**Kick-off: four-finger tactile gripper for apple picking**

An orchard robotics group runs field trials with a harvesting arm. It needs a hand that closes on an apple, holds it while the arm twists it off, and feels when it slips. We will build 10 a year.

**Fruit and grip**
- Apples 72 to 85 mm across, up to 267 g. Rated payload is 0.3 kg in any attitude, even resting on one finger.
- Up to 11 N from each finger; more bruises the fruit.
- If the apple slips at one finger, it must be possible to tighten that finger on its own.
- The camera may be 30 mm off centre.
- From fully open to fully closed within 1 s.

**Touch**
- Each finger maps pressure over at least 75 mm of its length, with points no more than 6 mm apart, from 0.5 N up.

**Size and mass**
- At most 480 mm from the arm's face to the fingertips, in any position.
- To pass between branches, the drive housing stays within 100 mm across and the closed hand within 140 mm, cable plug not counted.
- At most 1.3 kg.

**Interfaces**
- Arm flange ISO 9409-1-50-4-M6: four M6 on a 50 mm circle, 31.5 mm centring bore, 6 mm dowel.
- 7.4 V, up to 15 A, cut by the arm's stop circuit. RS-485 to the arm's computer.

**Field use**
- Leaves, twigs, dust and dew, but no rain.
- Trial staff want to watch the drive at work with its covers on.
- A damaged finger is changed in the orchard with hand tools in 15 minutes.

**Cost and making**
- Aim for 4,000 dollars a hand, parts and labour.
- We are a small robotics prototype workshop. There is no money for production moulds, only for simple bench tools loaded by hand, and our printers take no rubbery materials.

The designer's answer:

**What the apple asks of each finger**

The fruit touches a finger about 65 mm from its pivot. At 11 N that is 11 x 65 = 715 N mm. The rated apple weighs 2.9 N; resting on one finger it adds only 190 N mm. With the hand pointing down, four fingers at 7 N hold 28 x 0.3 = 8.4 N by friction, even at a poor coefficient of 0.3. The drives are therefore sized by the grip, not by the weight.

An 85 mm apple that sits 30 mm off centre needs an opening of 145 mm. Fingers that slide outward would need guides at least that long across the hand, which breaks the 140 mm limit. So the fingers swing on pivots 24.5 mm from the axis, and the tips open wide while the knuckles stay close in.

**Four drives in a 100 mm housing**

One motor with a common crosshead would be cheaper, but it cannot press harder with the finger that slips. Each finger gets its own servo. The cost aim rules out industrial actuators, so I take standard-case digital servos: 3 N m at stall, about 1 N m steadily, 270 degrees of travel.

Four servos abreast, with their 28 mm pinions in one row, need 4 x 28 = 112 mm before any cover. Instead the servos sit in two pairs, one behind the other, the second pair turned by 90 degrees. That puts four outputs at 90 degree steps inside a tube of 80 mm bore. The pinions' chamfered corners clear the tube by just over 1 mm. End plates are 88 mm across.

**From servo to knuckle**

The stroke is 24.5 mm. A screw would need a lead of 24.5 / 0.75 = 33 mm to make it in the servo's 270 degrees. A cord only pulls, so it would need a return spring. A rack pushes and pulls, and a module 1 pinion with 26 teeth makes the stroke in 108 degrees.

At 1 N m the rack gives 1000 / 13 = 77 N. It drives a slider, and a 71 mm link turns the finger's holder. The effective lever varies from 28 mm fully open to almost 35 mm in mid-stroke. At its worst the finger gets 77 x 28 = 2.2 N m against the 0.72 N m needed, so there is a factor of three for friction and heat.

Tooth pressure pushes each rack away from its pinion with 77 x tan 20° = 28 N. Short guides on the frame back three racks, and a wall of the cable duct backs the fourth.

Racks and pinions are aluminium 7075, cut and anodised. A 1.5 mm shoulder under the rack's nose pushes the slider when the hand closes. The small screw there holds the rack down and takes the pull of opening.

**A stock profile as the guide**

The sliders need four straight tracks, and the fingers need a stiff post. A 30 x 30 mm aluminium slot profile, 111 mm long, is both, and needs only sawing, squared ends and eight tapped holes. Four linear rails would do the same at a higher price. Its 6.8 mm bore carries the sensor cables. The front plate's tongues stop the sliders when open, and prongs of the pivot head stop them when closed, so the racks stay in mesh.

**The clear tube carries the bending**

The servo frame is mostly holes. Alone, I estimate that it would let the fruit droop about 14 mm with the arm level. A metal housing would be stiff but would hide the drive. A clear acrylic tube, 84 mm outside with a 2 mm wall, shows the drive and can carry the load if it is clamped. The rear mount stops 0.5 mm short of the frame's posts, and its four screws pull on that gap and squeeze the tube between the plates. The estimated droop is then 0.6 mm, still to be measured, also after weeks, as nylon creeps.

**Fingers that bend round the fruit**

A stiff padded finger touches an apple at one spot. Here two flexible walls meet at the tip and are tied by six hinged crossbeams, so pressing on the face bends the finger round the fruit. The skeleton is TPU. Our printers cannot make it, so it is moulded in a hand-loaded bench tool, at an estimated 260 dollars a finger including the tool.

The root is the critical place. At 11 N the bending there is 11 x 46.6 = 513 N mm. The finger tips about its back edge, 23.9 mm from the pin near the gripping face, which pulls 21 N. Two heels, each 3.7 mm wide, leave 3.0 mm of TPU behind the pin: 21 / (4 x 3.0 x 3.7) = 0.5 MPa in shear, against some 30 MPa tensile strength.

**Touch and its wiring**

Six bought 14 x 14 mm arrays lie on each gripping face at 15 mm pitch, each with 4 x 4 points rated from 0.2 N. Silicone, 1.1 mm thick from the finger's face, protects them and grips the fruit. Their tails dive through slots to a readout board in the finger's root. Taking six tails a finger back to the controller would mean 24 plugs there and six to undo for each finger change. The board reduces this to one 8-way flat cable.

The four cables pass the pivots, run under a cap in the palm, and go down the column to a round controller board behind the frame. At stall the servos draw 4 x 3 = 12 A, shared by three supply pins at 4 A each, of 5 A allowed.

**Making ten a year**

Frame, mount, front plate, duct, head, sliders, links, holders and crossbeams are printed in PA12, which needs no tools and allows nut pockets and cable ways. Most lie so that their important bores or seats come out round, or their layers follow the load. The duct's lid and the palm's cap are cut from acetal sheet. Servos, pins, screws, arrays and connectors are bought.

The arm's M6 heads would be out of reach inside the closed housing. So a milled aluminium flange stays on the arm; the hand slides over its two horns and is held by four M4 screws from the sides.

**Assembly and service**

Servos go into the frame first, then the cables and duct. Front plate and column slide over the cables' free ends. Racks and sliders enter from the column's open end, and the pivot head closes it. Pinions are fitted at a common zero, then holders, fingers and links, then tube, controller and mount. To change a finger, drive out two spring pins and undo one plug.

**Check against the brief**

- Fruit size: met. At 65 mm from the pivots the faces move from 123 to 31 mm apart.
- Payload: met by the drive, which needs 190 of its 2,200 N mm for an apple on one finger. The friction hold with the hand pointing down is to be tested, and so is the twist, once a stem's torque is measured.
- Grip of 11 N, each finger driven separately: met at the drive, 2.2 N m available against 0.72. How much of it the soft walls pass on is to be tested.
- No bruising: to be tested. The drive can press almost four times too hard at its steady torque and about eleven times at stall, so the limit rests on the sensors and software. A cap at 11 N a finger must be programmed before release.
- Camera error: met at the open tips, 218 mm against 145. Deeper in, at 123 mm, a finger pushes the apple 11 mm aside; if that bruises it in tests, the arm must stop shorter.
- Touch: met for length (88 mm) and spacing (5.0 mm at worst, between arrays). 0.5 N through the skin is to be tested. Detecting slip still needs its software.
- Closing time: 24.5 / 79 = 0.31 s at the servo's rated speed; to be tested under load.
- Size: met. Longest reach 427 mm of 480, housing 88 mm of 100, closed hand about 122 mm of 140.
- Mass: estimated at 1.0 to 1.1 kg, of which the servos are 256 g; to be weighed.
- Flange and supply: met, four holes on 50 mm, 31.5 mm spigot, 6 mm dowel; 12.1 A at stall against 15. RS-485: to be tested.
- Visible drive: met, through the clear tube.
- Leaves and dew: to be tested. The mount drains, but the rack windows and tube seats are not sealed. They need wipers and gaskets, and the boards a coating.
- Finger change in 15 minutes: to be tested.
- Cost: not costed; to be priced before release. Hobby servos, stock profile and printed nylon serve it; the moulded fingers, 4 x 260 = 1,040 dollars, work against it.

Weak spots still open: there is no brake, so after a stop only gear friction holds the apple; the orchard group must say whether it may drop, or a brake is needed. The pinions hang on the servos' own bearings, to be checked for 77 / cos 20° = 82 N steadily and three times that at stall. A servo at stall may stretch the TPU at the root pins; the controller cuts a servo after a second of overcurrent, so the 11 N cap must act sooner.

design.py (build123d, millimetres) builds the pieces and their assembly, and ends with product, the parts list, where each made piece names the folder of its shop programs. Its other words: bodies: what moves as one, the first standing still; joins: how the copies of a body hold; joints: a tree, each at 0 in the pose drawn; stops: copies that meet at the end of a range; loops: pins that close a linkage; couples: gears, screws, belts and cables; cables: drawn only; order: each copy with the way it comes from, and how far; show: about six seconds of the product at work; stands: false if it is held, hung or bolted down; mounted: what a wall, door or bench holds; part_of: the larger machine; yearly: how many are made in a year; spec: the ratings, loads, sizes and flows of such a product; drives: what moves each axis; tools: tool points with their payload. Part 1 of 2:

FILE: design.py
"""Four-finger tactile fruit-picking gripper.

X runs along the housing to the fingertips, from the front plate's face. The four drive chains (white on top, blue, green,
red) are one chain turned about X; in a chain, Y is across the finger and Z points away from the gripper's axis.
"""
import math
from functools import cache

from build123d import *


AXIS_Z = 91.8  # the lower fingertip is at z = 0
COLOURS = {"White": "#e9e6d8", "Blue": "#86abe0", "Green": "#9fd894", "Red": "#bd5c5c"}
PLAY = 0.25  # a side, where a printed face slides
SNUG = 0.15  # a side, where a printed face locates
LEAD_IN = 0.5
M3_CLEAR, M4_CLEAR, PIVOT_BORE = 3.4, 4.4, 3.3
TAPPING, PILOT = 2.9, 2.3  # thread-forming screws
SUNK_HEADS = {3: (6.72, 2), 4: (8.96, 2.5)}  # ISO 10642: head and key

# Housing
PLATE_D, PLATE_EDGE, RIM_EDGE = 88, 2, 0.6
FRONT_T, FRONT_FLOOR = 9, 5
TUBE_D, TUBE_WALL, TUBE_L = 84, 2, 129
CLAMP_GAP = 0.5
DISH_FRONT, DISH_BACK, DISH_FLOOR, DISH_EDGE = -129, -140.7, 2.2, 3
MOUNT_BACK = -169
LOBE_AT, LOBE_R, VALLEY_R, MOUNT_EDGE = 16.5, 14.2, 8, 1.5
MOUNT_WALL, MOUNT_FLOOR, SLEEVE_T, DRAIN_D = 2.4, 1.6, 1.2, 2.5
SOCKET_X, SOCKET_SEAT, SOCKET_PANEL, SOCKET_BOSS = -153.2, 20.5, 2.5, 24  # GX16 socket, sunk in the far valley

# Arm flange: tool side of ISO 9409-1-50-4-M6. It stays on the arm, and the mount slides over its two horns
FLANGE_PCD, FLANGE_HOLE, SPIGOT_D, SPIGOT_H, DOWEL_D, DOWEL_L = 50, 6.6, 31.5, 3, 6, 10
SPIGOT_PLAY, DOWEL_GRIP, DOWEL_AT = 0.02, 0.02, (0, -FLANGE_PCD / 2)
FLANGE_FACE, FLANGE_T, FLANGE_INSET, FLANGE_BORE = MOUNT_BACK - 0.5, 5, 4, 24
DOWEL_LUG_R, DOWEL_BLEND, DOWEL_NOTCH, CUP_D, CUP_H = 5.5, 4, 18, 11.5, 6.5
HORN_W, HORN_T, HORN_AT, HORN_H, HORN_EDGE = 10, 6.5, 19, 23.2, 1
HORN_SCREWS, HORN_SEAT = (10, 19.5), 23.2  # from the arm's face, and from the axis

# Servo: standard case with a 25-tooth spline; its origin is on the output's axis, under the ears
SERVO_L, SERVO_W, SERVO_UP, SERVO_DOWN, SERVO_NOSE = 40.4, 20, 10, 30, 10.1
SERVO_MID = SERVO_NOSE - SERVO_L / 2
SERVO_TAIL = SERVO_NOSE - SERVO_L
EARS_L, EAR_T, EAR_PITCH = 54.5, 2.5, (49.5, 10)
EAR_HOLES = [(SERVO_MID + i * EAR_PITCH[0] / 2, j * EAR_PITCH[1] / 2) for i in (-1, 1) for j in (-1, 1)]
CROWN_L, CROWN_W, CROWN_H = 34, 16, 2.5
SPLINE_D, SPLINE_ROOT, SPLINE_TEETH, SPLINE_FOOT, SPLINE_H, SPLINE_PLAY = 5.9, 5.4, 25, 13, 6, 0.02
LEAD_Z, LEAD_W, LEAD_T, LEAD_LOOP, LEAD_BEND = -16, 5, 1.25, 11, 4
SEAMS, SEAM_W, SEAM_DEEP = (-11.5, -22), 0.3, 0.2
LEAD_Y = -(SERVO_W + LEAD_T) / 2 - 0.1
SERVO_X = (-91.5, -27)  # white and green at the rear, blue and red in front
SERVO_Y, SERVO_Z = -10.75, 10

# Servo frame
FRAME_HALF = SERVO_W / 2 - SERVO_Y
FRAME_FRONT, FRAME_BACK, FRAME_SCREW_AT = -4, -130.6, 17
COLLAR_D, COLLAR_TOP, NUT_TOP, NUT_H, EAR_SCREW_L = 7, 12, -2, 5, 20
BULKHEAD_D, BULKHEAD_T, CABLE_HOLE, CABLE_HOLE_DEEP = 79.4, 2.4, 13, 3  # the hole opens into two nut pockets
POST_AT, POST_D, POST_FACE, BOARD_SCREW_AT = 35.7, 7.6, -136, 15.5
KEELS = [FRAME_HALF, 5.25, 7.25, FRAME_HALF]  # far edge of the flange on each web, behind its rack
KEEL_Y, KEEL_Z = -1.5, (20.4, 25)
FEET, FOOT_TIP, LEAD_WALL = [(KEEL_Y, 7.25), (-12.5, 17)], 1, 3  # gussets from the rear block to the posts
WELL_X, WELL_L, WELL_END, TAIL_WAY = -69, 4.6, 10, 3.4  # cable ways; the well opens into the green lead's slot

# Cable duct under the frame; its inner wall backs the green rack
DUCT_H, DUCT_ROOF, DUCT_Y, DUCT_W, LID_T = 6.25, 0.8, -12, 6, 1
DUCT_FLOOR = -FRAME_HALF - DUCT_H
LID_SCREWS_X, LID_SCREW_Y, LID_HOLE, LID_CORNER = (-75.5, -38), -17.8, 3.2, 1
TAB_X, TAB_Z, TAB_W, TAB_T, TAB_HOLE = -125.8, -17, 7.6, 1.6, 2.9

# Pinion and rack, 20 degrees
MODULE, TEETH, PRESSURE, BACKLASH, FACE_W = 1, 26, 20, 0.1, 5
PITCH_R, TOOTH_PITCH = MODULE * TEETH / 2, math.pi * MODULE
HUB_D, HUB_H, SPLINE_MOUTH, TIP_EDGE = 10, 2.5, 6.4, 0.8
RACK_Z = SERVO_Z + SPLINE_FOOT + HUB_H
RACK_H, RACK_NOSE, FIRST_GAP, RACK_HOLE = 6, 3.9, -5.1, 3
RACK_STEP = 1.5  # under its nose; this shoulder pushes the slider
RACK_Y = SERVO_Y + PITCH_R - MODULE + RACK_H / 2
RACK_X = 24.6  # its screw
RACK_L = (147, 122)  # the rear pair runs on past its pinions, to stay in mesh over the stroke
GUIDE_Y, GUIDE_L, GUIDE_T = RACK_Y + RACK_H / 2 + 0.3, 9, 6  # backs a rack beside its pinion

# Column: 30 x 30 profile, slot 8
COLUMN, COLUMN_L, COLUMN_EDGE, COLUMN_BORE, CORNER_AT, CORNER_HOLE = 30, 111, 2, 6.8, 11.6, 4.2
SLOT_W, SLOT_LIP, SLOT_ROOM, SLOT_WALL, SLOT_FLOOR = 8.2, 2.2, 16.5, 2.5, 6
TONGUE_L, TONGUE_TOP, TONGUE_SCREW = 10.5, 13.5, 5

# Slider, link and pivot head
SLIDER_PIN_Z = 23.3
SLIDER_BACK, SLIDER_L, FOOT_L, WING_L, WING_W = 21.5, 13, 26, 6.1, 8.4
SADDLE_Z = RACK_Z + RACK_STEP
OPENING, CLOSING = 5, 19.5  # the rack's travel each way
STOP_X, STOP_TOP = TONGUE_L + OPENING + FOOT_L + CLOSING, 11.2  # the head's prongs, deep in the slots, end the closing stroke
LINK_L, LINK_T, LINK_W, FORK_W = 71, 6, 17.2, 26.6
LINK_SLOT, LINK_WINDOW, LINK_WINDOW_W, LINK_BAR_D, BAR_BLEND = 15.3, (20, 54), 11.6, 3.5, 1
LINK_FLARE, FORK_ROOT = (50.5, 61), 58.8
PIVOT = (117, 24.5)
HEAD_W, HEAD_BASE, CHEEK_R, LUG_W = 27.6, 1.2, 5, 18.6
FORK_GAP, NUT_SUNK = LUG_W + 0.6, 1
CAP_D, CAP_T, CAP_HOLE, CAP_SCREW_AT = 23.6, 2, 3.2, 8  # the palm's cap
GASKET_D, GASKET_T, GASKET_ROOM, GASKET_HOLE = 21.6, 2, 1.4, 3
PALM = PIVOT[0] + CHEEK_R
PALM_FLOOR = PALM - CAP_T - GASKET_ROOM

# Holder and finger: the origin is the pivot, X runs along the finger and Z to its back. All four holders are alike.
OPEN_ANGLE = 25.5
LEVER_PIN, LEVER_R = (-7.5, 30.4), 3.8
SEAT_BACK, ROOT, SEAT_W, SEAT_IN, SEAT_OUT, WEB_BACK = 11, 18.4, 23.4, -5.6, 34.2, 8.8
ROOT_PINS = [(14.6, 9.4), (14.6, 20.6)]
TENON_L, TENON_W, TENON_Z = 6.3, 20.6, (-2, 31.5)  # two cheeks
POCKET_X, POCKET_Z, LEDGE = (17.1, 21.3), -1.4, 1.2  # room of the readout board between them
HEEL_END, HEEL_W, HEEL_Z = 10.1, 16.4, (3.5, 26.5)  # each cheek's heel reaches into the holder's web, one diameter past the root pins
HEEL_GAP, HEEL_SLOPE, READOUT_TILT = 9, 30, 45  # the readout board goes in tilted between the heels, and swings flat past a slope
WAY_HUB, WAY_TOP, WAY_LIP = 3, 4, (5.5, -3.8)  # the flat cable's way past the pivot
TIP, SHOULDER, BASE_T, APEX = 141, 131.5, 4.1, 126
FACE_POINTS = [(ROOT, -4.2), (80, 2.1), (TIP, 5.2)]
BACK_POINTS = [(ROOT, 33.3), (80, 26.1), (TIP, 7.4)]
ROOT_W, SHOULDER_W, TIP_R, SHOULDER_R = 21.4, 15.8, 3, 8
FACE_T, BACK_T = 3, 2.3
SKIN_T, SKIN_LIP = 1.1, 0.8  # clear silicone
KEY_L, KEY_W, KEY_T = 6, 1.5, 0.8  # between the eyes its lips hook round the gripping wall
FIRST_EYE, EYE_PITCH, EYES, EYE_R, EYE_UP, EYE_W = 37, 14.8, 6, 1.9, 2, 3.5
PIN_D, PIN_L, PIN_GRIP, BEAM_T, KNUCKLE_R = 1.5, (18, 16), 0.2, 3.6, 1.8
ARRAY, ARRAY_T, ARRAY_PITCH, ARRAYS, TAXELS, LAST_ARRAY = 14, 0.3, 15, 6, 4, 123
TAXEL, TAXEL_PITCH = 2.7, 3.35
TAIL_T, TAIL_WAY_W, TAIL_SLOT, TAIL_SLIT = 0.12, 5.4, (-7.6, -6.6), 1.2  # 8-way tails dive through the wall at each array's edge
FLAT_T, FLAT_GROOVE = 0.15, 0.2  # one 8-way flat cable a finger

# Readout board, one in each finger's root
READOUT_X, READOUT_Z, READOUT_W, READOUT_L, READOUT_T, READOUT_CORNER = 18.9, 1, 15, 29.8, 0.8, 0.5
TAIL_SOCKETS, LINK_SOCKET = (0.8, 9, 17.2), 25.4  # their mouths: three tails on each face, and the link on the back
FLAT_SOCKET_L, FLAT_SOCKET_H = 3.8, 1  # Hirose FH34SRJ-8S-0.5SH

# Controller board, its parts toward the arm
BOARD_T, BOARD_HOLE = 1.6, 2.7
CONTROLLER_X, CONTROLLER_D, CONTROLLER_BORE = FRAME_BACK - BULKHEAD_T - 1, 78.4, 12
RELIEF_AT, RELIEF_D, RELIEF_DEEP = 27.5, 17, 1.2  # in the bulkhead, under the headers' tails
LINK_SOCKETS = [(10, 63), (10, 27), (10, -27), (10, -63)]  # radius and angle
SERVO_SOCKETS = [(22, 45), (29, 45), (22, -45), (29, -45)]
INLET_AT = (29.9, -135)
LOOP_X, LOOP_Y, LOOP_H = 15, 8.3, 19  # the socket's wires, over the controller
XH = (3, 2.5, 9.9, 5.75, 7, 9.8)  # JST header: pins, pitch, length, width, height, height with the plug
HEADER_WALL, HEADER_FLOOR, HEADER_SHIFT, HEADER_PIN = 0.7, 1.8, -0.55, 0.64
INLET_PITCH, INLET_W, INLET_H, INLET_Y, INLET_DEEP = 3, 15.65, 7.4, (-1, 8.9), 6.6  # Molex Micro-Fit 3.0, 2 x 4, lying
INLET_PLUG_W, INLET_PLUG_L, LATCH_W, LATCH_H = 12.85, 7.4, 3.4, 10.8
PEG_D, PEG_PITCH, PEG_Y = 3, 4.7, 4.32

TIPPED = Pos(PIVOT[0], 0, PIVOT[1]) * Rot(0, -OPEN_ANGLE, 0)
LEVER_AT = (TIPPED * Pos(LEVER_PIN[0], 0, LEVER_PIN[1])).position
LINK_ANGLE = math.degrees(math.asin((LEVER_AT.Z - SLIDER_PIN_Z) / LINK_L))
SLIDER_PIN = (LEVER_AT.X - LINK_L * math.cos(math.radians(LINK_ANGLE)), SLIDER_PIN_Z)

CENTRED_LOW = (Align.CENTER, Align.CENTER, Align.MIN)
CENTRED_HIGH = (Align.CENTER, Align.CENTER, Align.MAX)
CHAINS = [Rot(90 * k, 0, 0) for k in range(4)]


# ---------------------------------------------------------------- geometry shared by the pieces

def polar(radius, angle):
    return radius * math.cos(math.radians(angle)), radius * math.sin(math.radians(angle))


def block(x, y, z, mode=Mode.ADD):
    """A box between two values on each axis, in the part being built."""
    with Locations((sum(x) / 2, sum(y) / 2, sum(z) / 2)):
        Box(abs(x[1] - x[0]), abs(y[1] - y[0]), abs(z[1] - z[0]), mode=mode)


def facing(point, way):
    """The place at point whose Z looks along way."""
    return Location(Plane(point, z_dir=way))


def beside(place, y):
    """On a pivot's axis, at y from its middle, looking outward."""
    return place * facing((0, y, 0), (0, math.copysign(1, y), 0))


def servo_place(k):
    return CHAINS[k] * Pos(SERVO_X[k % 2], SERVO_Y, SERVO_Z)


def circle_through(a, b, c):
    arc = Edge.make_three_point_arc(a, b, c)
    return arc.arc_center.X, arc.arc_center.Y, arc.radius


FACE_ARC, BACK_ARC = circle_through(*FACE_POINTS), circle_through(*BACK_POINTS)


def on_face(x, depth=0.0):
    """The point at x that lies so deep under the gripping face."""
    return x, FACE_ARC[1] + math.sqrt((FACE_ARC[2] + depth) ** 2 - (x - FACE_ARC[0]) ** 2)


def on_back(x, depth=0.0):
    return x, BACK_ARC[1] + math.sqrt((BACK_ARC[2] - depth) ** 2 - (x - BACK_ARC[0]) ** 2)


def wall_arc(on, start, end, depth=0.0):
    return ThreePointArc(on(start, depth), on((start + end) / 2, depth), on(end, depth))


def face_band(start, end, shallow, deep):
    """A layer along the gripping face, seen from the side."""
    with BuildSketch(Plane.XZ) as band:
        with BuildLine():
            for depth in (shallow, deep):
                wall_arc(on_face, start, end, depth)
            for x in (start, end):
                Line(on_face(x, shallow), on_face(x, deep))
        make_face()
    return band.sketch


def finger_width(x):
    return ROOT_W + (SHOULDER_W - ROOT_W) * (x - ROOT) / (SHOULDER - ROOT)


def finger_taper(start, end, more=0.0):
    return [(x, side * (finger_width(x) / 2 + more)) for x, side in ((start, -1), (end, -1), (end, 1), (start, 1))]


def finger_plan():
    """The finger's outline, seen from its back."""
    with BuildSketch() as plan:
        taper = finger_taper(ROOT, SHOULDER)
        Polygon(*taper[:2], (TIP + 1, 0), *taper[2:], align=None)
        fillet(plan.vertices().group_by(Axis.X)[1], SHOULDER_R)
        fillet(plan.vertices().sort_by(Axis.X)[-1], TIP_R)
    return plan.sketch


@cache
def key_rebates():
    """Rebates in both inner edges of the gripping wall."""
    with BuildPart() as rebates:
        for i in range(EYES + 1):
            x = FIRST_EYE + (i - 0.5) * EYE_PITCH
            extrude(face_band(x - KEY_L / 2, x + KEY_L / 2, FACE_T - KEY_T, FACE_T + KEY_T), amount=ROOT_W, both=True)
        with BuildSketch():
            Polygon(*finger_taper(ROOT, SHOULDER, -KEY_W), align=None)
        extrude(amount=SEAT_OUT, both=True, mode=Mode.SUBTRACT)
    return rebates.part


def eye_pair(i):
    x = FIRST_EYE + i * EYE_PITCH
    return on_face(x, FACE_T + EYE_UP), on_back(x, BACK_T + EYE_UP)


def array_x(i):
    """0 is the array next to the root."""
    return LAST_ARRAY - (ARRAYS - 1 - i) * ARRAY_PITCH


def array_place(i):
    """The middle of an array's seat."""
    x, z = on_face(array_x(i))
    return Pos(x, 0, z) * Rot(0, math.degrees(math.atan2(x - FACE_ARC[0], z - FACE_ARC[1])), 0)


def lobes(inset=0.0):
    """The mount's four-lobed outline."""
    with BuildSketch() as outline:
        with GridLocations(2 * LOBE_AT, 2 * LOBE_AT, 2, 2):
            Circle(LOBE_R - inset)
        valley = LOBE_AT + math.sqrt((LOBE_R + VALLEY_R) ** 2 - LOBE_AT ** 2)
        touch = (LOBE_R - inset) / (LOBE_R + VALLEY_R)
        with PolarLocations(0, 4):
            Rectangle(2 * (LOBE_AT + (valley - LOBE_AT) * touch), 2 * LOBE_AT * (1 - touch))
        Rectangle(2 * LOBE_AT, 2 * LOBE_AT)
        with PolarLocations(valley, 4):
            Circle(VALLEY_R + inset, mode=Mode.SUBTRACT)
    return outline.sketch


def flange_outline(play=0.0):
    """The mount's lobes set in, with a lug for the dowel blended into the lower valley."""
    lug, lobe = Vector(DOWEL_AT), Vector(LOBE_AT, -LOBE_AT)
    apart, from_lug, from_lobe = (lobe - lug).length, DOWEL_LUG_R + DOWEL_BLEND, LOBE_R - FLANGE_INSET + DOWEL_BLEND
    turn = math.degrees(math.acos((apart ** 2 + from_lug ** 2 - from_lobe ** 2) / (2 * apart * from_lug)))
    blend = lug + (lobe - lug).normalized().rotate(Axis.Z, -turn) * from_lug
    with BuildSketch() as outline:
        Polygon(lug, blend, lobe, (0, 0), align=None)
        with Locations(blend):
            Circle(DOWEL_BLEND - play, mode=Mode.SUBTRACT)
        mirror(about=Plane.YZ)
        with Locations(lug):
            Circle(DOWEL_LUG_R + play)
        add(lobes(FLANGE_INSET - play))
    return outline.sketch


def horn_outlines(play=0.0):
    with BuildSketch() as outlines:
        with GridLocations(0, 2 * HORN_AT - HORN_T, 1, 2):
            RectangleRounded(HORN_W + 2 * play, HORN_T + 2 * play, HORN_EDGE + play)
    return outlines.sketch


HORN_SCREW_PLACES = [facing((0, side * HORN_SEAT, z), (0, side, 0)) for side in (1, -1) for z in HORN_SCREWS]
CAP_SCREWS = [polar(CAP_SCREW_AT, angle) for angle in (45, 225)]
BOARD_SCREWS = [polar(BOARD_SCREW_AT, 90 * n) for n in range(4)]
POCKET_W, POCKET_TOP = READOUT_W + 2 * SNUG, READOUT_Z + READOUT_L + SNUG


def t_slot(play=0.0, top=COLUMN / 2):
    """Outline of the column's upper slot, or of what fits it with that play."""
    lip = COLUMN / 2 - SLOT_LIP
    knee, slant = lip - SLOT_WALL, play * math.tan(math.radians(22.5))
    half = [(SLOT_W / 2 - play, top), (SLOT_W / 2 - play, lip - play), (SLOT_ROOM / 2 - play, lip - play),
            (SLOT_ROOM / 2 - play, knee + slant), (SLOT_ROOM / 2 - knee + SLOT_FLOOR - slant, SLOT_FLOOR + play)]
    return [(-y, z) for y, z in half] + half[::-1]


def spline_outline(play=0.0):
    step = 360 / SPLINE_TEETH
    tooth = ((-0.4, SPLINE_ROOT), (-0.1, SPLINE_D), (0.1, SPLINE_D), (0.4, SPLINE_ROOT))
    return [polar(d / 2 + play, (n + part) * step) for n in range(SPLINE_TEETH) for part, d in tooth]


def rack_gaps(length):
    return [FIRST_GAP - n * TOOTH_PITCH for n in range(round((length - RACK_NOSE + FIRST_GAP) / TOOTH_PITCH) + 1)]


def pinion_angle(k):
    """The turn that points a tooth at the rack's nearest gap."""
    offset = min((RACK_X + gap - SERVO_X[k % 2] for gap in rack_gaps(RACK_L[k % 2])), key=abs)
    return 90 - math.degrees(offset / PITCH_R)


@cache
def tongues():
    """Four T-shaped tongues that enter the column's slots, from x = 0 along X."""
    with BuildPart() as part:
        with BuildSketch(Plane.YZ):
            with PolarLocations(0, 4):
                Polygon(*t_slot(SNUG, TONGUE_TOP), align=None)
        extrude(amount=TONGUE_L)
        chamfer(part.edges().group_by(Axis.X)[-1], LEAD_IN)
        with Locations(*[chain * Pos(TONGUE_SCREW, 0, 0) for chain in CHAINS]):
            Cylinder(PIVOT_BORE / 2, COLUMN, align=CENTRED_LOW, mode=Mode.SUBTRACT)
    return part.part


# ---------------------------------------------------------------- housing

def make_mount():
    """Lobed block and rear plate in one; it sits on the arm flange and houses the controller's plugs."""
    floor, flange = DISH_BACK + DISH_FLOOR, Plane.YZ.offset(FLANGE_FACE)
    seat = flange.offset(FLANGE_T)
    with BuildPart() as sleeves:
        with BuildSketch(seat):
            with GridLocations(0, 2 * HORN_AT, 1, 2):
                Rectangle(HORN_W + 2 * (SNUG + SLEEVE_T), 2 * (HORN_T + SNUG + SLEEVE_T))
            add(lobes(MOUNT_WALL / 2), mode=Mode.INTERSECT)
        extrude(amount=HORN_H - FLANGE_T + PLAY + SLEEVE_T)
    with BuildPart() as socket_boss:
        extrude(Plane.YZ.offset(MOUNT_BACK) * lobes(MOUNT_WALL / 2), amount=DISH_BACK - MOUNT_BACK, dir=(1, 0, 0))
        with Locations(facing((SOCKET_X, SOCKET_SEAT, 0), (0, 1, 0))):
            Cylinder(SOCKET_BOSS / 2, LOBE_R, align=CENTRED_LOW, mode=Mode.INTERSECT)
    with BuildPart() as mount:
        with BuildSketch(Plane.YZ.offset(DISH_BACK)):
            Circle(PLATE_D / 2)
        extrude(amount=DISH_FRONT - DISH_BACK)
        fillet(mount.edges().group_by(Axis.X)[0], DISH_EDGE)
        fillet(mount.edges().group_by(Axis.X)[-1], RIM_EDGE)
        extrude(Plane.YZ.offset(MOUNT_BACK) * lobes(), amount=DISH_BACK - MOUNT_BACK, dir=(1, 0, 0))
        fillet(mount.edges().group_by(Axis.X)[0], MOUNT_EDGE)
        # tube seat, and the controller's room
        with BuildSketch(Plane.YZ.offset(DISH_FRONT)):
            Circle(TUBE_D / 2 + PLAY)
        extrude(amount=-FRONT_FLOOR - TUBE_L - DISH_FRONT, mode=Mode.SUBTRACT)
        chamfer(mount.edges().group_by(Axis.X)[-1].sort_by(SortBy.RADIUS)[0], LEAD_IN)
        with BuildSketch(Plane.YZ.offset(floor)):
            Circle(TUBE_D / 2 - TUBE_WALL)
        extrude(amount=DISH_FRONT - floor, mode=Mode.SUBTRACT)
        extrude(Plane.YZ.offset(floor) * lobes(MOUNT_WALL), amount=floor - seat.origin.X - MOUNT_FLOOR, dir=(-1, 0, 0), mode=Mode.SUBTRACT)
        # the flange's pocket, shut sleeves for its horns, and shut cups over the heads of the arm's four M6
        add(sleeves.part)
        with BuildSketch(seat):
            with PolarLocations(FLANGE_PCD / 2, 4, 45):
                Circle(CUP_D / 2 + SLEEVE_T)
        extrude(amount=CUP_H + SLEEVE_T)
        with BuildSketch(flange):
            add(flange_outline(SNUG))
            with Locations(DOWEL_AT):
                Rectangle(DOWEL_NOTCH, 2 * DOWEL_LUG_R)
        extrude(amount=FLANGE_T, mode=Mode.SUBTRACT)
        with BuildSketch(seat):
            with PolarLocations(FLANGE_PCD / 2, 4, 45):
                Circle(CUP_D / 2)
        extrude(amount=CUP_H, mode=Mode.SUBTRACT)
        extrude(seat * horn_outlines(SNUG), amount=HORN_H - FLANGE_T + PLAY, dir=(1, 0, 0), mode=Mode.SUBTRACT)
        with Locations(*[flange.location * place for place in HORN_SCREW_PLACES]):
            CounterSinkHole(M4_CLEAR / 2, SUNK_HEADS[4][0] / 2, HORN_SEAT - HORN_AT, 90)
            Cylinder(SUNK_HEADS[4][0] / 2, VALLEY_R, align=CENTRED_LOW, mode=Mode.SUBTRACT)
        # drains at the floor of the two far lobes
        with Locations(*[facing((seat.origin.X + MOUNT_FLOOR + DRAIN_D / 2 + SNUG, LOBE_AT, side * LOBE_AT), (0, 1, side)) * Pos(0, 0, LOBE_R) for side in (-1, 1)]):
            Hole(DRAIN_D / 2, MOUNT_WALL + LEAD_IN)
        # the socket's seat, a pocket that holds its nut, and room for the plug's ring
        add(socket_boss.part)
        panel = Plane(facing((SOCKET_X, SOCKET_SEAT, 0), (0, 1, 0)))
        with BuildSketch(panel):
            Circle(GX_THREAD / 2 + SNUG)
        extrude(amount=LOBE_R, mode=Mode.SUBTRACT)
        with BuildSketch(panel.offset(SOCKET_PANEL)):
            RegularPolygon(GX_NUT / 2 + PLAY, 6, major_radius=False)
        extrude(amount=LOBE_R, mode=Mode.SUBTRACT)
        with BuildSketch(panel.offset(SOCKET_PANEL + 2)):
            Circle(GX_FLANGE / 2 + LEAD_IN)
        extrude(amount=LOBE_R, mode=Mode.SUBTRACT)
        # four pads, tied to the rim, take the screws into the frame's posts
        with BuildSketch(Plane.YZ.offset(floor)):
            with PolarLocations(POST_AT + 1.5, 4):
                SlotCenterToCenter(3, POST_D)
        extrude(amount=POST_FACE - CLAMP_GAP - floor)
        with Locations(*[chain * facing((DISH_BACK, 0, POST_AT), (-1, 0, 0)) for chain in CHAINS]):
            CounterSinkHole(M3_CLEAR / 2, SUNK_HEADS[3][0] / 2, POST_FACE - DISH_BACK, 90)
    return mount.part


def make_arm_flange():
    """The arm's face is at z = 0."""
    with BuildPart() as flange:
        extrude(flange_outline(), amount=FLANGE_T, dir=(0, 0, 1))
        Cylinder((SPIGOT_D - SPIGOT_PLAY) / 2, SPIGOT_H, align=CENTRED_HIGH)
        chamfer(flange.edges().group_by(Axis.Z)[0], LEAD_IN)
        extrude(horn_outlines(), amount=HORN_H, dir=(0, 0, 1))
        chamfer(flange.edges().group_by(Axis.Z)[-1], LEAD_IN)
        with Locations((0, 0, FLANGE_T)):
            Hole(FLANGE_BORE / 2, FLANGE_T + SPIGOT_H)
            with PolarLocations(FLANGE_PCD / 2, 4, 45):
                Hole(FLANGE_HOLE / 2)
            with Locations(DOWEL_AT):
                Hole((DOWEL_D - DOWEL_GRIP) / 2)
        with Locations(*HORN_SCREW_PLACES):
            Hole(2, HORN_SEAT)  # M4
    return flange.part


def make_front_plate():
    with BuildPart() as plate:
        with BuildSketch(Plane.YZ):
            Circle(PLATE_D / 2)
        extrude(amount=-FRONT_T)
        fillet(plate.edges().group_by(Axis.X)[-1], PLATE_EDGE)
        fillet(plate.edges().group_by(Axis.X)[0], RIM_EDGE)
        with BuildSketch(Plane.YZ.offset(-FRONT_T)):
            Circle(TUBE_D / 2 + PLAY)
        extrude(amount=FRONT_T - FRONT_FLOOR, mode=Mode.SUBTRACT)
        chamfer(plate.edges().group_by(Axis.X)[0].sort_by(SortBy.RADIUS)[0], LEAD_IN)
        # a pocket pilots the frame and takes the duct's end
        side = FRAME_HALF + SNUG
        block((-FRONT_FLOOR, FRAME_FRONT), (-side, side), (-side, side), Mode.SUBTRACT)
        block((-FRONT_FLOOR, FRAME_FRONT), (-side, -GUIDE_Y + SNUG), (DUCT_FLOOR - SNUG, 0), Mode.SUBTRACT)
        # rack windows, flared toward the front
        for chain in CHAINS:
            with BuildSketch(Plane(chain * Location(Plane.YZ))) as window:
                with Locations((RACK_Y, RACK_Z + FACE_W / 2)):
                    Rectangle(RACK_H + 2 * PLAY, FACE_W + 2 * PLAY)
            extrude(amount=-FRONT_T, mode=Mode.SUBTRACT)
        chamfer([e for wire in plate.faces().sort_by(Axis.X)[-1].inner_wires() for e in wire.edges()], LEAD_IN)
        with Locations(Plane.YZ):
            Hole(COLUMN_BORE / 2)
            with GridLocations(2 * FRAME_SCREW_AT, 2 * FRAME_SCREW_AT, 2, 2):
                CounterBoreHole(M3_CLEAR / 2, 3, 1.5)
        add(tongues())
    return plate.part


def make_tube():
    with BuildPart() as tube:
        with BuildSketch():
            Circle(TUBE_D / 2)
            Circle(TUBE_D / 2 - TUBE_WALL, mode=Mode.SUBTRACT)
        extrude(amount=TUBE_L)
        chamfer(tube.edges().filter_by(GeomType.CIRCLE).group_by(SortBy.RADIUS)[-1], LEAD_IN)
    return tube.part


@cache
def servo_bay():
    """The room of one servo, which slides in from its outer side, with the slots of its ears, nuts and lead."""
    across = (-2 * SERVO_W, SERVO_W / 2 + 0.1)
    with BuildPart() as bay:
        block((SERVO_TAIL - SNUG, SERVO_NOSE + SNUG), across, (-2 * SERVO_DOWN, 2 * SERVO_UP))
        block((SERVO_MID - EARS_L / 2 - PLAY, SERVO_MID + EARS_L / 2 + PLAY), across, (0, EAR_T + 0.2))
        block((0, SERVO_NOSE + LEAD_LOOP + LEAD_IN), (-SERVO_W, LEAD_T), (LEAD_Z - LEAD_W / 2 - PLAY, LEAD_Z + LEAD_W / 2 + PLAY))
        for x, y in EAR_HOLES:
            block((SERVO_MID, x + math.copysign(4.15, x)), (y - 3.6, y + 3.6), (NUT_TOP - NUT_H - 2 * SNUG, NUT_TOP))
        with Locations(*[(x, y, COLLAR_TOP) for x, y in EAR_HOLES]):
            Cylinder(M4_CLEAR / 2, EAR_SCREW_L + 0.8, align=CENTRED_HIGH)
    return bay.part


def make_frame():
    """Three blocks on two flanged webs, and the bulkhead that carries the controller."""
    half, back = FRAME_HALF, FRAME_BACK - BULKHEAD_T
    rear_bay = SERVO_X[0] + SERVO_TAIL - SNUG
    duct = (DUCT_Y - DUCT_W / 2, DUCT_Y + DUCT_W / 2)
    with BuildPart() as frame:
        block((FRAME_BACK, FRAME_FRONT), (-half, half), (-half, half))
        chamfer(frame.edges().group_by(Axis.X)[-1], LEAD_IN)
        with BuildSketch(Plane.YZ.offset(FRAME_BACK)):
            Circle(BULKHEAD_D / 2)
        extrude(amount=-BULKHEAD_T)
        chamfer(frame.edges().group_by(Axis.X)[0], LEAD_IN)
        for chain, (near, far) in zip(CHAINS, 2 * FEET):
            with BuildSketch(Plane(chain * Location(Plane.XZ.offset(-far)))):
                Polygon((FRAME_BACK, half), (rear_bay, half), (FRAME_BACK + FOOT_TIP, BULKHEAD_D / 2), (FRAME_BACK, BULKHEAD_D / 2), align=None)
            extrude(amount=far - near)
        with BuildSketch(Plane.YZ):
            Circle(BULKHEAD_D / 2)
        extrude(amount=back, mode=Mode.INTERSECT)
        with Locations(*[servo_place(k) * Pos(x, y, COLLAR_TOP) for k in range(4) for x, y in EAR_HOLES]):
            Cylinder(COLLAR_D / 2, COLLAR_TOP - SERVO_UP, align=CENTRED_HIGH)
        with Locations(*[servo_place(k) for k in range(4)]):
            add(servo_bay(), mode=Mode.SUBTRACT)
        for k, (chain, edge) in enumerate(zip(CHAINS, KEELS)):
            nose = SERVO_X[k % 2] + SERVO_NOSE + SNUG
            with Locations(chain):
                block((WELL_X - 4, -FRONT_FLOOR - 1) if k % 2 else (FRAME_BACK, WELL_X - WELL_L / 2), (KEEL_Y, edge), KEEL_Z)
                if k != 2:  # the duct backs the green rack
                    block((nose, nose + GUIDE_L), (GUIDE_Y, GUIDE_Y + GUIDE_T), (half, RACK_Z + FACE_W))
        with BuildSketch(Plane.YZ.offset(back)):
            with PolarLocations(RELIEF_AT, 4, 45):
                Circle(RELIEF_D / 2)
        extrude(amount=RELIEF_DEEP, mode=Mode.SUBTRACT)
        # posts for the mount, and bosses for the controller
        with BuildSketch(Plane.YZ.offset(back)):
            with PolarLocations(POST_AT, 4):
                Circle(POST_D / 2)
        extrude(amount=POST_FACE - back)
        with Locations(*[chain * facing((POST_FACE, 0, POST_AT), (-1, 0, 0)) for chain in CHAINS]):
            Hole(2, 6.5)
        with Locations(*[chain * facing((CONTROLLER_X, 0, BOARD_SCREW_AT), (-1, 0, 0)) for chain in CHAINS]):
            Cylinder(3.2, back - CONTROLLER_X, align=CENTRED_HIGH)
            CounterBoreHole(BOARD_HOLE / 2, 1.75, 4, 5.2)
        with Locations(Plane.YZ.offset(FRAME_FRONT)):
            with GridLocations(2 * FRAME_SCREW_AT, 2 * FRAME_SCREW_AT, 2, 2):
                Hole(2, 4.8)
        # cable ways: across the front face to the duct, down the middle block, and up the rear block to the bulkhead's hole
        with BuildSketch(Plane.YZ.offset(FRAME_FRONT)):
            with Locations((DUCT_Y / 2, -half / 2)):
                SlotCenterToCenter(math.hypot(DUCT_Y, half), DUCT_W, rotation=math.degrees(math.atan2(half, -DUCT_Y)))
            Circle(COLUMN_BORE / 2)
        extrude(amount=-TAIL_WAY, mode=Mode.SUBTRACT)
        block((WELL_X - WELL_L / 2, WELL_X + WELL_L / 2), (duct[0], WELL_END), (-half, half), Mode.SUBTRACT)
        for chain in CHAINS[1::2]:
            with Locations(chain * Pos(WELL_X + WELL_L / 2, -half, SERVO_Z + LEAD_Z)):
                Box(WELL_L, LEAD_BEND + 1, LEAD_W + 2 * PLAY, mode=Mode.SUBTRACT)
        block((FRAME_BACK, rear_bay), (duct[0], -0.5), (-half, 0.5), Mode.SUBTRACT)
        for chain in CHAINS[::2]:
            with Locations(chain):
                lead = (SERVO_Z + LEAD_Z - LEAD_W / 2 - PLAY, SERVO_Z + LEAD_Z + LEAD_W / 2 + PLAY)
                block((FRAME_BACK + LEAD_WALL, rear_bay), (-PLATE_D / 2, 0.5), lead, Mode.SUBTRACT)
                block((FRAME_BACK, rear_bay), (-half / 2, 0.5), (lead[0], 0.5), Mode.SUBTRACT)
        with Locations(facing((back, 0, 0), (-1, 0, 0))):
            CounterBoreHole(COLUMN_BORE / 2, CABLE_HOLE / 2, CABLE_HOLE_DEEP, rear_bay - back)
        # blind holes for the duct's two screws
        with Locations(facing((TAB_X, -half, TAB_Z), (0, -1, 0))):
            Hole(1.75, 4.3)
        with Locations(facing((LID_SCREWS_X[0], LID_SCREW_Y, -half), (0, 0, -1))):
            Hole(PILOT / 2, 9.5)
    return frame.part


def make_duct():
    half, way = FRAME_HALF, (DUCT_Y - DUCT_W / 2, DUCT_Y + DUCT_W / 2)
    ends = (FRAME_BACK + SNUG, FRAME_FRONT - SNUG)
    with BuildPart() as duct:
        block(ends, (-half, -GUIDE_Y), (DUCT_FLOOR, -half))
        block((ends[0], -FRONT_T), (way[1], -GUIDE_Y), (-RACK_Z - FACE_W, -half))
        with BuildSketch(Plane.XZ.offset(half)):
            with Locations((TAB_X, TAB_Z)):
                Circle(TAB_W / 2)
                Rectangle(TAB_W, TAB_Z - DUCT_FLOOR, align=(Align.CENTER, Align.MAX))
                Circle(TAB_HOLE / 2, mode=Mode.SUBTRACT)
        extrude(amount=TAB_T)
        block(ends, way, (DUCT_FLOOR, -half - DUCT_ROOF), Mode.SUBTRACT)
        for x in ((ends[0], ends[0] + 11), (WELL_X - 7, WELL_X + 4), (ends[1] - 7, ends[1])):
            block(x, way, (DUCT_FLOOR, -half), Mode.SUBTRACT)
        for x, d, deep in zip(LID_SCREWS_X, (LID_HOLE, PILOT), (DUCT_H, DUCT_H - DUCT_ROOF)):
            with Locations(facing((x, LID_SCREW_Y, DUCT_FLOOR), (0, 0, -1))):
                Hole(d / 2, deep)
    return duct.part


LID_X = (FRAME_BACK + LEAD_IN, -FRONT_FLOOR - LEAD_IN)
LID_Y = (-FRAME_HALF, DUCT_Y + DUCT_W / 2)


def make_duct_lid():
    with BuildPart() as lid:
        with BuildSketch():
            with Locations((sum(LID_X) / 2, sum(LID_Y) / 2)):
                RectangleRounded(LID_X[1] - LID_X[0], LID_Y[1] - LID_Y[0], LID_CORNER)
            with Locations(*[(x, LID_SCREW_Y) for x in LID_SCREWS_X]):
                Circle(LID_HOLE / 2, mode=Mode.SUBTRACT)
        extrude(amount=LID_T)
    return lid.part


# ---------------------------------------------------------------- drive

def make_pinion():
    base_r, tip_r, root_r = PITCH_R * math.cos(math.radians(PRESSURE)), PITCH_R + MODULE, PITCH_R - 1.25 * MODULE

    def flank(r, side):
        involute = lambda at: math.tan(math.acos(base_r / at)) - math.acos(base_r / at)
        return polar(r, side * math.degrees((TOOTH_PITCH - BACKLASH) / (4 * PITCH_R) + involute(PITCH_R) - involute(max(r, base_r))))

    with BuildSketch() as tooth:
        with BuildLine():
            for side in (-1, 1):
                Line(flank(root_r - 0.2, side), flank(base_r, side))
                Spline(*[flank(base_r + (tip_r - base_r) * n / 5, side) for n in range(6)])
            ThreePointArc(flank(tip_r, -1), (tip_r, 0), flank(tip_r, 1))
            Line(flank(root_r - 0.2, -1), flank(root_r - 0.2, 1))
        make_face()
    with BuildPart() as pinion:
        Cylinder(HUB_D / 2, HUB_H, align=CENTRED_LOW)
        with BuildSketch(Plane.XY.offset(HUB_H)):
            Circle(root_r)
            with PolarLocations(0, TEETH):
                add(tooth.sketch)
        extrude(amount=FACE_W)
        with BuildSketch(Plane.XZ):  # the teeth's outer corners clear the tube
            with Locations((tip_r, HUB_H + FACE_W)):
                RegularPolygon(TIP_EDGE, 4)
        revolve(axis=Axis.Z, mode=Mode.SUBTRACT)
        with BuildSketch():  # servo spline, 25 teeth
            Polygon(*spline_outline(SPLINE_PLAY), align=None)
        extrude(amount=HUB_H + FACE_W, mode=Mode.SUBTRACT)
        Cone(SPLINE_MOUTH / 2, SPLINE_MOUTH / 2 - 1, 1, align=CENTRED_LOW, mode=Mode.SUBTRACT)
    return pinion.part


def rack(length):
    """The origin is under the screw hole; the teeth point to -Y."""
    slope, pitch_line = math.tan(math.radians(PRESSURE)), MODULE - RACK_H / 2
    gap = [(side * ((TOOTH_PITCH + BACKLASH) / 4 - depth * slope), pitch_line + depth)
           for side, depth in ((-1, -MODULE), (1, -MODULE), (1, 1.25 * MODULE), (-1, 1.25 * MODULE))]
    with BuildPart() as bar:
        with BuildSketch():
            with Locations((RACK_NOSE, 0)):
                Rectangle(length, RACK_H, align=(Align.MAX, Align.CENTER))
            with Locations(*[(x, 0) for x in rack_gaps(length)]):
                Polygon(*gap, align=None, mode=Mode.SUBTRACT)
            Circle(RACK_HOLE / 2, mode=Mode.SUBTRACT)
        extrude(amount=FACE_W)
        block((SLIDER_BACK - RACK_X, RACK_NOSE), (-RACK_H, RACK_H), (0, RACK_STEP), Mode.SUBTRACT)
    return bar.part


def make_long_rack():
    return rack(RACK_L[0])


def make_short_rack():
    return rack(RACK_L[1])


def column_section():
    with BuildSketch() as section:
        RectangleRounded(COLUMN, COLUMN, COLUMN_EDGE)
        with PolarLocations(0, 4):
            Polygon(*t_slot(), align=None, mode=Mode.SUBTRACT)
        Circle(COLUMN_BORE / 2, mode=Mode.SUBTRACT)
        with GridLocations(2 * CORNER_AT, 2 * CORNER_AT, 2, 2):
            Circle(CORNER_HOLE / 2, mode=Mode.SUBTRACT)
    return section.sketch


COLUMN_TAPS = [chain * Pos(x, 0, SLOT_FLOOR) for x in (TONGUE_SCREW, COLUMN_L - TONGUE_SCREW) for chain in CHAINS]


def make_column():
    with BuildPart() as column:
        extrude(Plane.YZ * column_section(), amount=COLUMN_L, dir=(1, 0, 0))
        with Locations(*COLUMN_TAPS):
            Cylinder(1.5, SLOT_FLOOR - 2, align=CENTRED_HIGH, mode=Mode.SUBTRACT)  # M3
    return column.part


def make_slider():
    x, z = SLIDER_PIN
    foot_back, clear = TONGUE_L + OPENING, COLUMN / 2 + PLAY
    with BuildPart() as slider:
        with BuildSketch(Plane.YZ.offset(foot_back)):
            Polygon(*t_slot(PLAY, COLUMN / 2 - SLOT_LIP - PLAY)[2:-2], align=None)
        extrude(amount=FOOT_L)
        chamfer(slider.edges().group_by(Axis.X)[0] + slider.edges().group_by(Axis.X)[-1], LEAD_IN)
        with BuildSketch(Plane.XZ) as fin:
            with Locations((SLIDER_BACK, SADDLE_Z)):
                Rectangle(SLIDER_L, SADDLE_Z - SLOT_FLOOR - 1, align=(Align.MIN, Align.MAX))
            fillet(fin.vertices().group_by(Axis.Y)[-1].sort_by(Axis.X)[-1], LINK_T / 2)
        extrude(amount=SLOT_W / 2 - PLAY, both=True)
        block((SLIDER_BACK, SLIDER_BACK + WING_L), (0, WING_W), (clear, SADDLE_Z))
        fillet([e for e in slider.edges().filter_by(Axis.Z) if abs(e.center().Y - WING_W) < 0.01 and e.center().Z > clear], 1)
        with Locations(facing((x, 0, z), (0, 1, 0))):
            Cylinder(PIVOT_BORE / 2, 2 * SLOT_W, mode=Mode.SUBTRACT)
        with Locations((RACK_X, RACK_Y, SADDLE_Z)):
            Hole(PILOT / 2, 10.5)
    return slider.part


def make_link():
    """The origin is the slider's pin; X runs to the holder's."""
    end, middle = LINK_T / 2, sum(LINK_WINDOW) / 2
    with BuildPart() as link:
        with BuildSketch():
            with BuildLine():
                Polyline((-end, 0), (-end, LINK_W / 2), (LINK_FLARE[0], LINK_W / 2))
                Spline((LINK_FLARE[0], LINK_W / 2), (LINK_FLARE[1], FORK_W / 2), tangents=((1, 0), (1, 0)))
                Polyline((LINK_FLARE[1], FORK_W / 2), (LINK_L + end, FORK_W / 2), (LINK_L + end, 0))
                mirror(about=Plane.XZ)
            make_face()
            SlotOverall(2 * LINK_SLOT, SLOT_W, mode=Mode.SUBTRACT)
            with Locations((middle, 0)):
                RectangleRounded(LINK_WINDOW[1] - LINK_WINDOW[0], LINK_WINDOW_W, 3.5, mode=Mode.SUBTRACT)
            with Locations((LINK_L, 0)):
                RectangleRounded(2 * (LINK_L - FORK_ROOT), FORK_GAP, 4, mode=Mode.SUBTRACT)
        extrude(amount=end, both=True)
        with BuildSketch(Plane.XZ):
            with Locations((LINK_L / 2, 0)):
                SlotCenterToCenter(LINK_L, LINK_T)
            with Locations((0, 0), (LINK_L, 0)):
                Circle(PIVOT_BORE / 2, mode=Mode.SUBTRACT)
        extrude(amount=FORK_W, both=True, mode=Mode.INTERSECT)
        with Locations(facing((middle, 0, 0), (0, 1, 0))):
            Cylinder(LINK_BAR_D / 2, LINK_WINDOW_W + 1)
        fillet(link.edges(Select.LAST).filter_by(GeomType.CIRCLE), BAR_BLEND)
        for x, gap in ((0, SLOT_W), (LINK_L, FORK_GAP)):
            with Locations(*[facing((x, side * gap / 2, 0), (0, -side, 0)) for side in (-1, 1)]):
                Cone(PIVOT_BORE / 2, PIVOT_BORE / 2 + 0.3, 0.3, align=CENTRED_HIGH, mode=Mode.SUBTRACT)
    return link.part


def make_head():
    """Four forks on the column's end; the fingers' flat cables run under the palm's cap into its bore."""
    x, z = PIVOT
    with BuildPart() as fork:
        with BuildSketch(Plane.XZ.offset(FORK_GAP / 2)):
            with Locations((x, z)):
                Circle(CHEEK_R)
                Rectangle(2 * CHEEK_R, z - FORK_GAP / 2, align=(Align.CENTER, Align.MAX))
        extrude(amount=(HEAD_W - FORK_GAP) / 2)
        chamfer([e for e in fork.edges() if e.center().Z > FORK_GAP / 2 + 1 and e.bounding_box().size.Y < 0.01], LEAD_IN)
        with Locations(facing((x, 0, z), (0, 1, 0))):
            Cylinder(PIVOT_BORE / 2, 2 * HEAD_W, mode=Mode.SUBTRACT)
        mirror(about=Plane.XZ)
        with BuildSketch(Plane(beside(Pos(x, 0, z), NUT_SUNK - HEAD_W / 2))):
            RegularPolygon(5.5 / 2 + SNUG, 6, major_radius=False)
        extrude(amount=NUT_SUNK, mode=Mode.SUBTRACT)
    with BuildPart() as prong:
        with BuildSketch(Plane.YZ.offset(STOP_X)):
            Polygon(*t_slot(PLAY), align=None)
            Rectangle(COLUMN, 2 * STOP_TOP, mode=Mode.INTERSECT)
        extrude(amount=COLUMN_L - TONGUE_L + 2 * LEAD_IN - STOP_X)
        chamfer(prong.edges().group_by(Axis.X)[0], LEAD_IN)
    with BuildPart() as head:
        block((COLUMN_L, PALM), (-HEAD_W / 2, HEAD_W / 2), (-HEAD_W / 2, HEAD_W / 2))
        with BuildSketch(Plane.YZ.offset(COLUMN_L)):
            RectangleRounded(COLUMN, COLUMN, COLUMN_EDGE)
        extrude(amount=HEAD_BASE)
        with Locations(Plane.YZ.offset(PALM)):
            CounterBoreHole(GASKET_D / 2 + SNUG, CAP_D / 2 + SNUG, CAP_T, PALM - PALM_FLOOR)
            Hole(COLUMN_BORE / 2)
        fillet(head.edges().filter_by(GeomType.CIRCLE).group_by(SortBy.RADIUS)[1].sort_by(Axis.X)[-1], 2)
        with Locations(Plane.YZ.offset(PALM)):
            with Locations(*CAP_SCREWS):
                Hole(PILOT / 2)
        with Locations(*CHAINS):
            block((PALM_FLOOR - FLAT_GROOVE, PALM), (-TAIL_WAY_W / 2, TAIL_WAY_W / 2), (0, HEAD_W / 2), Mode.SUBTRACT)
            add(fork.part)
        with Locations(Pos(COLUMN_L, 0, 0) * Rot(0, 0, 180)):
            add(tongues())
        with Locations(*CHAINS):
            add(prong.part)
    return head.part


def palm_disc(d, hole, thick):
    with BuildPart() as disc:
        with BuildSketch():
            Circle(d / 2)
            with Locations(*CAP_SCREWS):
                Circle(hole / 2, mode=Mode.SUBTRACT)
        extrude(amount=thick)
    return disc.part


def make_palm_cap():
    return palm_disc(CAP_D, CAP_HOLE, CAP_T)


def make_palm_gasket():
    """Closed-cell foam; the cap squeezes it onto the four flat cables, which seals the bore and grips them."""
    return palm_disc(GASKET_D, GASKET_HOLE, GASKET_T)

# ---------------------------------------------------------------- finger

def make_holder():
    x, z = LEVER_PIN
    with BuildPart() as holder:
        with BuildSketch(Plane.XZ) as side:
            Polygon((0, -CHEEK_R), (SEAT_BACK, SEAT_IN), (ROOT, SEAT_IN), (ROOT, SEAT_OUT), (x, SEAT_OUT), (x, z - LEVER_R),
                    (WEB_BACK, z - LEVER_R - 3), (WEB_BACK, CHEEK_R), (0, CHEEK_R), align=None)
            web = side.vertices().filter_by_position(Axis.X, WEB_BACK - 0.1, WEB_BACK + 0.1).sort_by(Axis.Y)
            fillet(web[-1], 4.5)
            fillet(side.vertices().filter_by_position(Axis.X, WEB_BACK - 0.1, WEB_BACK + 0.1).sort_by(Axis.Y)[0], 2)
            Circle(CHEEK_R)
            with Locations(LEVER_PIN):
                Circle(LEVER_R)
        extrude(amount=LUG_W / 2, both=True)
        with BuildSketch(Plane.XY.offset(SEAT_IN)) as seat:
            with Locations((SEAT_BACK, 0)):
                Rectangle(ROOT - SEAT_BACK, SEAT_W, align=(Align.MIN, Align.CENTER))
            fillet(seat.vertices().group_by(Axis.X)[0], 1.5)
        extrude(amount=SEAT_OUT - SEAT_IN)
        # slots for the finger's cheeks and their heels, and a recess between them; its corners bear on the readout board
        for side in (-1, 1):
            block((ROOT - TENON_L - SNUG, ROOT), (side * (POCKET_W / 2 - SNUG), side * (TENON_W / 2 + SNUG)), (TENON_Z[0] - SNUG, TENON_Z[1] + SNUG), Mode.SUBTRACT)
            block((HEEL_END - SNUG, ROOT), (side * (HEEL_GAP / 2 - SNUG), side * (HEEL_W / 2 + SNUG)), (HEEL_Z[0] - SNUG, HEEL_Z[1] + SNUG), Mode.SUBTRACT)
        block((POCKET_X[0], ROOT), (-POCKET_W / 2, POCKET_W / 2), (TENON_Z[0] - SNUG, TENON_Z[1] + SNUG), Mode.SUBTRACT)
        with BuildSketch(Plane.YZ.offset(POCKET_X[0])):
            with Locations((0, READOUT_Z + READOUT_L / 2)):
                with GridLocations(READOUT_W - LEDGE, READOUT_L - LEDGE, 2, 2):
                    Rectangle(LEDGE, LEDGE)
        extrude(amount=READOUT_X - POCKET_X[0])
        with Locations(*[facing((x, side * LUG_W / 2, z), (0, side, 0)) for x, z in ((0, 0), LEVER_PIN) for side in (-1, 1)]):
            CounterSinkHole(PIVOT_BORE / 2, PIVOT_BORE / 2 + 0.3, LUG_W / 2, 90)
        with Locations(*[facing((x, 0, z), (0, 1, 0)) for x, z in ROOT_PINS]):
            Cylinder(SPRING_PIN_D / 2, SEAT_W, mode=Mode.SUBTRACT)
        with BuildSketch(Plane.XZ):
            Polygon((ROOT, WAY_TOP), (WEB_BACK, WAY_TOP), (WAY_HUB, WAY_HUB), (WAY_HUB, WAY_HUB - WAY_TOP), (0, -WAY_TOP), (0, SEAT_IN),
                    (WAY_LIP[0], SEAT_IN), WAY_LIP, (ROOT, POCKET_Z), align=None)
        extrude(amount=TAIL_WAY_W / 2, both=True, mode=Mode.SUBTRACT)
    return holder.part


def root_heels():
    """The cheeks thicken inward and run on behind the root pins, where the finger's pull bears."""
    cheek, inside = POCKET_W / 2, HEEL_GAP / 2
    knee = POCKET_X[0] - (cheek - inside) / math.tan(math.radians(HEEL_SLOPE))
    with BuildPart() as heels:
        with BuildSketch(Plane.XY.offset(HEEL_Z[0])):
            Polygon((HEEL_END, inside), (knee, inside), (POCKET_X[0], cheek), (POCKET_X[0], HEEL_W / 2), (HEEL_END, HEEL_W / 2), align=None)
        extrude(amount=HEEL_Z[1] - HEEL_Z[0])
        chamfer(heels.edges().group_by(Axis.X)[0], LEAD_IN)
        mirror(about=Plane.XZ)
    return heels.part


def root_room():
    """What the finger's root leaves free: the gap between its cheeks, the board's pocket with four ledges, and the tails' slit."""
    half, window = POCKET_W / 2, ROOT + BASE_T
    with BuildPart() as room:
        block((ROOT - TENON_L, ROOT), (-half, half), TENON_Z)
        block((ROOT, POCKET_X[1]), (-half, half), (POCKET_Z, POCKET_TOP))
        for y in ((-half, LEDGE + SNUG - half), (half - LEDGE - SNUG, half)):
            block((ROOT, POCKET_X[1]), y, (POCKET_Z, READOUT_Z - SNUG), Mode.SUBTRACT)
            for z in ((POCKET_Z, READOUT_Z + LEDGE), (POCKET_TOP - SNUG - LEDGE, POCKET_TOP)):
                block((READOUT_X + READOUT_T, POCKET_X[1]), y, z, Mode.SUBTRACT)
        floor = on_face(window, FACE_T)[1]
        block((POCKET_X[1], window), (-TAIL_WAY_W / 2, TAIL_WAY_W / 2), (floor, floor + TAIL_SLIT))
    return room.part


def tail_slots(outside=LEAD_IN):
    with BuildPart() as slots:
        for i in range(ARRAYS):
            extrude(face_band(*[array_x(i) + x for x in TAIL_SLOT], -outside, FACE_T + outside), amount=TAIL_WAY_W / 2, both=True)
    return slots.part


def make_finger():
    """The fin-ray skeleton, TPU 95A."""
    window = ROOT + BASE_T
    with BuildPart() as finger:
        with BuildSketch(Plane.XZ):
            with BuildLine():
                wall_arc(on_face, ROOT, TIP)
                wall_arc(on_back, ROOT, TIP)
                for x in (ROOT, TIP):
                    Line(on_face(x), on_back(x))
            make_face()
            with BuildLine():
                wall_arc(on_face, window, APEX - 2, FACE_T)
                wall_arc(on_back, window, APEX - 2, BACK_T)
                Line(on_face(window, FACE_T), on_back(window, BACK_T))
                inner, outer = on_face(APEX - 2, FACE_T), on_back(APEX - 2, BACK_T)
                ThreePointArc(inner, (APEX - 0.7, (inner[1] + outer[1]) / 2), outer)
            make_face(mode=Mode.SUBTRACT)
        extrude(amount=ROOT_W, both=True)
        # hinge eyes stand on both edges of each wall
        for i in range(EYES):
            inner, outer = eye_pair(i)
            for side in (-1, 1):
                with BuildSketch(Plane.XZ.offset(side * (finger_width(inner[0]) / 2 - EYE_W))):
                    for (x, z), root in ((inner, Align.MAX), (outer, Align.MIN)):
                        with Locations((x, z)):
                            Circle(EYE_R)
                            Rectangle(2 * EYE_R, EYE_UP + 0.8, align=(Align.CENTER, root))
                            Circle((PIN_D - PIN_GRIP) / 2, mode=Mode.SUBTRACT)
                extrude(amount=side * 2 * EYE_W)
        extrude(finger_plan(), amount=SEAT_OUT + 1, both=True, mode=Mode.INTERSECT)
        add(key_rebates(), mode=Mode.SUBTRACT)
        block((ROOT - TENON_L, ROOT), (-TENON_W / 2, TENON_W / 2), TENON_Z)
        chamfer(finger.edges().group_by(Axis.X)[0], LEAD_IN)
        add(root_room(), mode=Mode.SUBTRACT)
        add(root_heels())
        add(tail_slots(), mode=Mode.SUBTRACT)
        with Locations(*[facing((x, 0, z), (0, 1, 0)) for x, z in ROOT_PINS]):
            Cylinder(SPRING_PIN_D / 2, TENON_W, mode=Mode.SUBTRACT)
    return finger.part


def crossbeam(i):
    """The origin is the pin on the gripping side; Z runs to the pin on the back."""
    inner, outer = eye_pair(i)
    span, width = outer[1] - inner[1], finger_width(inner[0])
    body = span - 2 * (EYE_R + 2 * PLAY)
    with BuildPart() as beam:
        with BuildSketch(Plane.XZ):
            with Locations((0, span / 2)):
                SlotCenterToCenter(span, 2 * KNUCKLE_R, rotation=90)
            with Locations((0, 0), (0, span)):
                Circle((PIN_D + 0.4) / 2, mode=Mode.SUBTRACT)
        extrude(amount=width / 2 - EYE_W - PLAY, both=True)
        if body > BEAM_T:
            with BuildSketch(Plane.XZ):
                with Locations((0, span / 2)):
                    RectangleRounded(BEAM_T, body, 1.2)
            extrude(amount=width / 2, both=True)
        block((-BEAM_T, BEAM_T), (-TAIL_WAY_W / 2, TAIL_WAY_W / 2), (-KNUCKLE_R, 0), Mode.SUBTRACT)  # the tails pass under the pin
    return beam.part


def make_crossbeam_a():
    return crossbeam(0)


def make_crossbeam_b():
    return crossbeam(1)


def make_crossbeam_c():
    return crossbeam(2)


def make_crossbeam_d():
    return crossbeam(3)


def make_crossbeam_e():
    return crossbeam(4)


def make_crossbeam_f():
    return crossbeam(5)


@cache
def array_film():
    """An array's film, bent to the finger's face; its seat is at z = 0."""
    radius = FACE_ARC[2]
    rim = lambda r, x: (x, math.sqrt(r * r - x * x) - radius)
    with BuildPart() as film:
        with BuildSketch(Plane.XZ):
            with BuildLine():
                for r in (radius, radius - ARRAY_T):
                    ThreePointArc(*[rim(r, x) for x in (-ARRAY / 2, 0, ARRAY / 2)])
                for x in (-ARRAY / 2, ARRAY / 2):
                    Line(rim(radius, x), rim(radius - ARRAY_T, x))
            make_face()
        extrude(amount=ARRAY / 2, both=True)
    return film.part


def make_array():
    with BuildPart() as array:
        add(array_film())
        with BuildSketch(Plane.XY.offset(-ARRAY_T / 2)):
            Rectangle(ARRAY + 1, ARRAY + 1)
            with GridLocations(TAXEL_PITCH, TAXEL_PITCH, TAXELS, TAXELS):
                Rectangle(TAXEL, TAXEL, mode=Mode.SUBTRACT)
        extrude(amount=-ARRAY_T, mode=Mode.SUBTRACT)
    return array.part


def make_skin():
    """Silicone over the arrays, hooked round both edges of the gripping wall."""
    with BuildPart() as wall:
        extrude(face_band(ROOT, SHOULDER, 0, 2 * FACE_T), amount=ROOT_W, both=True)
        extrude(finger_plan(), amount=SEAT_OUT, both=True, mode=Mode.INTERSECT)
        add(key_rebates(), mode=Mode.SUBTRACT)
    with BuildPart() as skin:
        extrude(face_band(ROOT, SHOULDER, -SKIN_T, FACE_T), amount=ROOT_W, both=True)
        with BuildSketch():
            Polygon(*finger_taper(ROOT, SHOULDER, SKIN_LIP), align=None)
        extrude(amount=SEAT_OUT, both=True, mode=Mode.INTERSECT)
        add(wall.part, mode=Mode.SUBTRACT)
        with Locations(*[array_place(i) for i in range(ARRAYS)]):
            add(array_film(), mode=Mode.SUBTRACT)
    return skin.part


# ---------------------------------------------------------------- boards

def make_readout_board():
    """The origin is the middle of the edge that the tails come to."""
    with BuildPart() as board:
        with BuildSketch():
            RectangleRounded(READOUT_W, READOUT_L, READOUT_CORNER, align=(Align.CENTER, Align.MIN))
        extrude(amount=READOUT_T)
    return board.part


def make_controller_board():
    with BuildPart() as board:
        with BuildSketch():
            Circle(CONTROLLER_D / 2)
            with PolarLocations(CONTROLLER_D / 2, 4):
                SlotCenterToCenter(CONTROLLER_D - 2 * POST_AT, POST_D + 1, mode=Mode.SUBTRACT)
            Circle(CONTROLLER_BORE / 2, mode=Mode.SUBTRACT)
            with Locations(*BOARD_SCREWS):
                Circle(BOARD_HOLE / 2, mode=Mode.SUBTRACT)
            with Locations(Pos(*polar(*INLET_AT)) * Rot(0, 0, INLET_AT[1] + 90) * Pos(0, PEG_Y)):
                with GridLocations(PEG_PITCH, 0, 2, 1):
                    Circle(PEG_D / 2, mode=Mode.SUBTRACT)
        extrude(amount=BOARD_T)
    return board.part
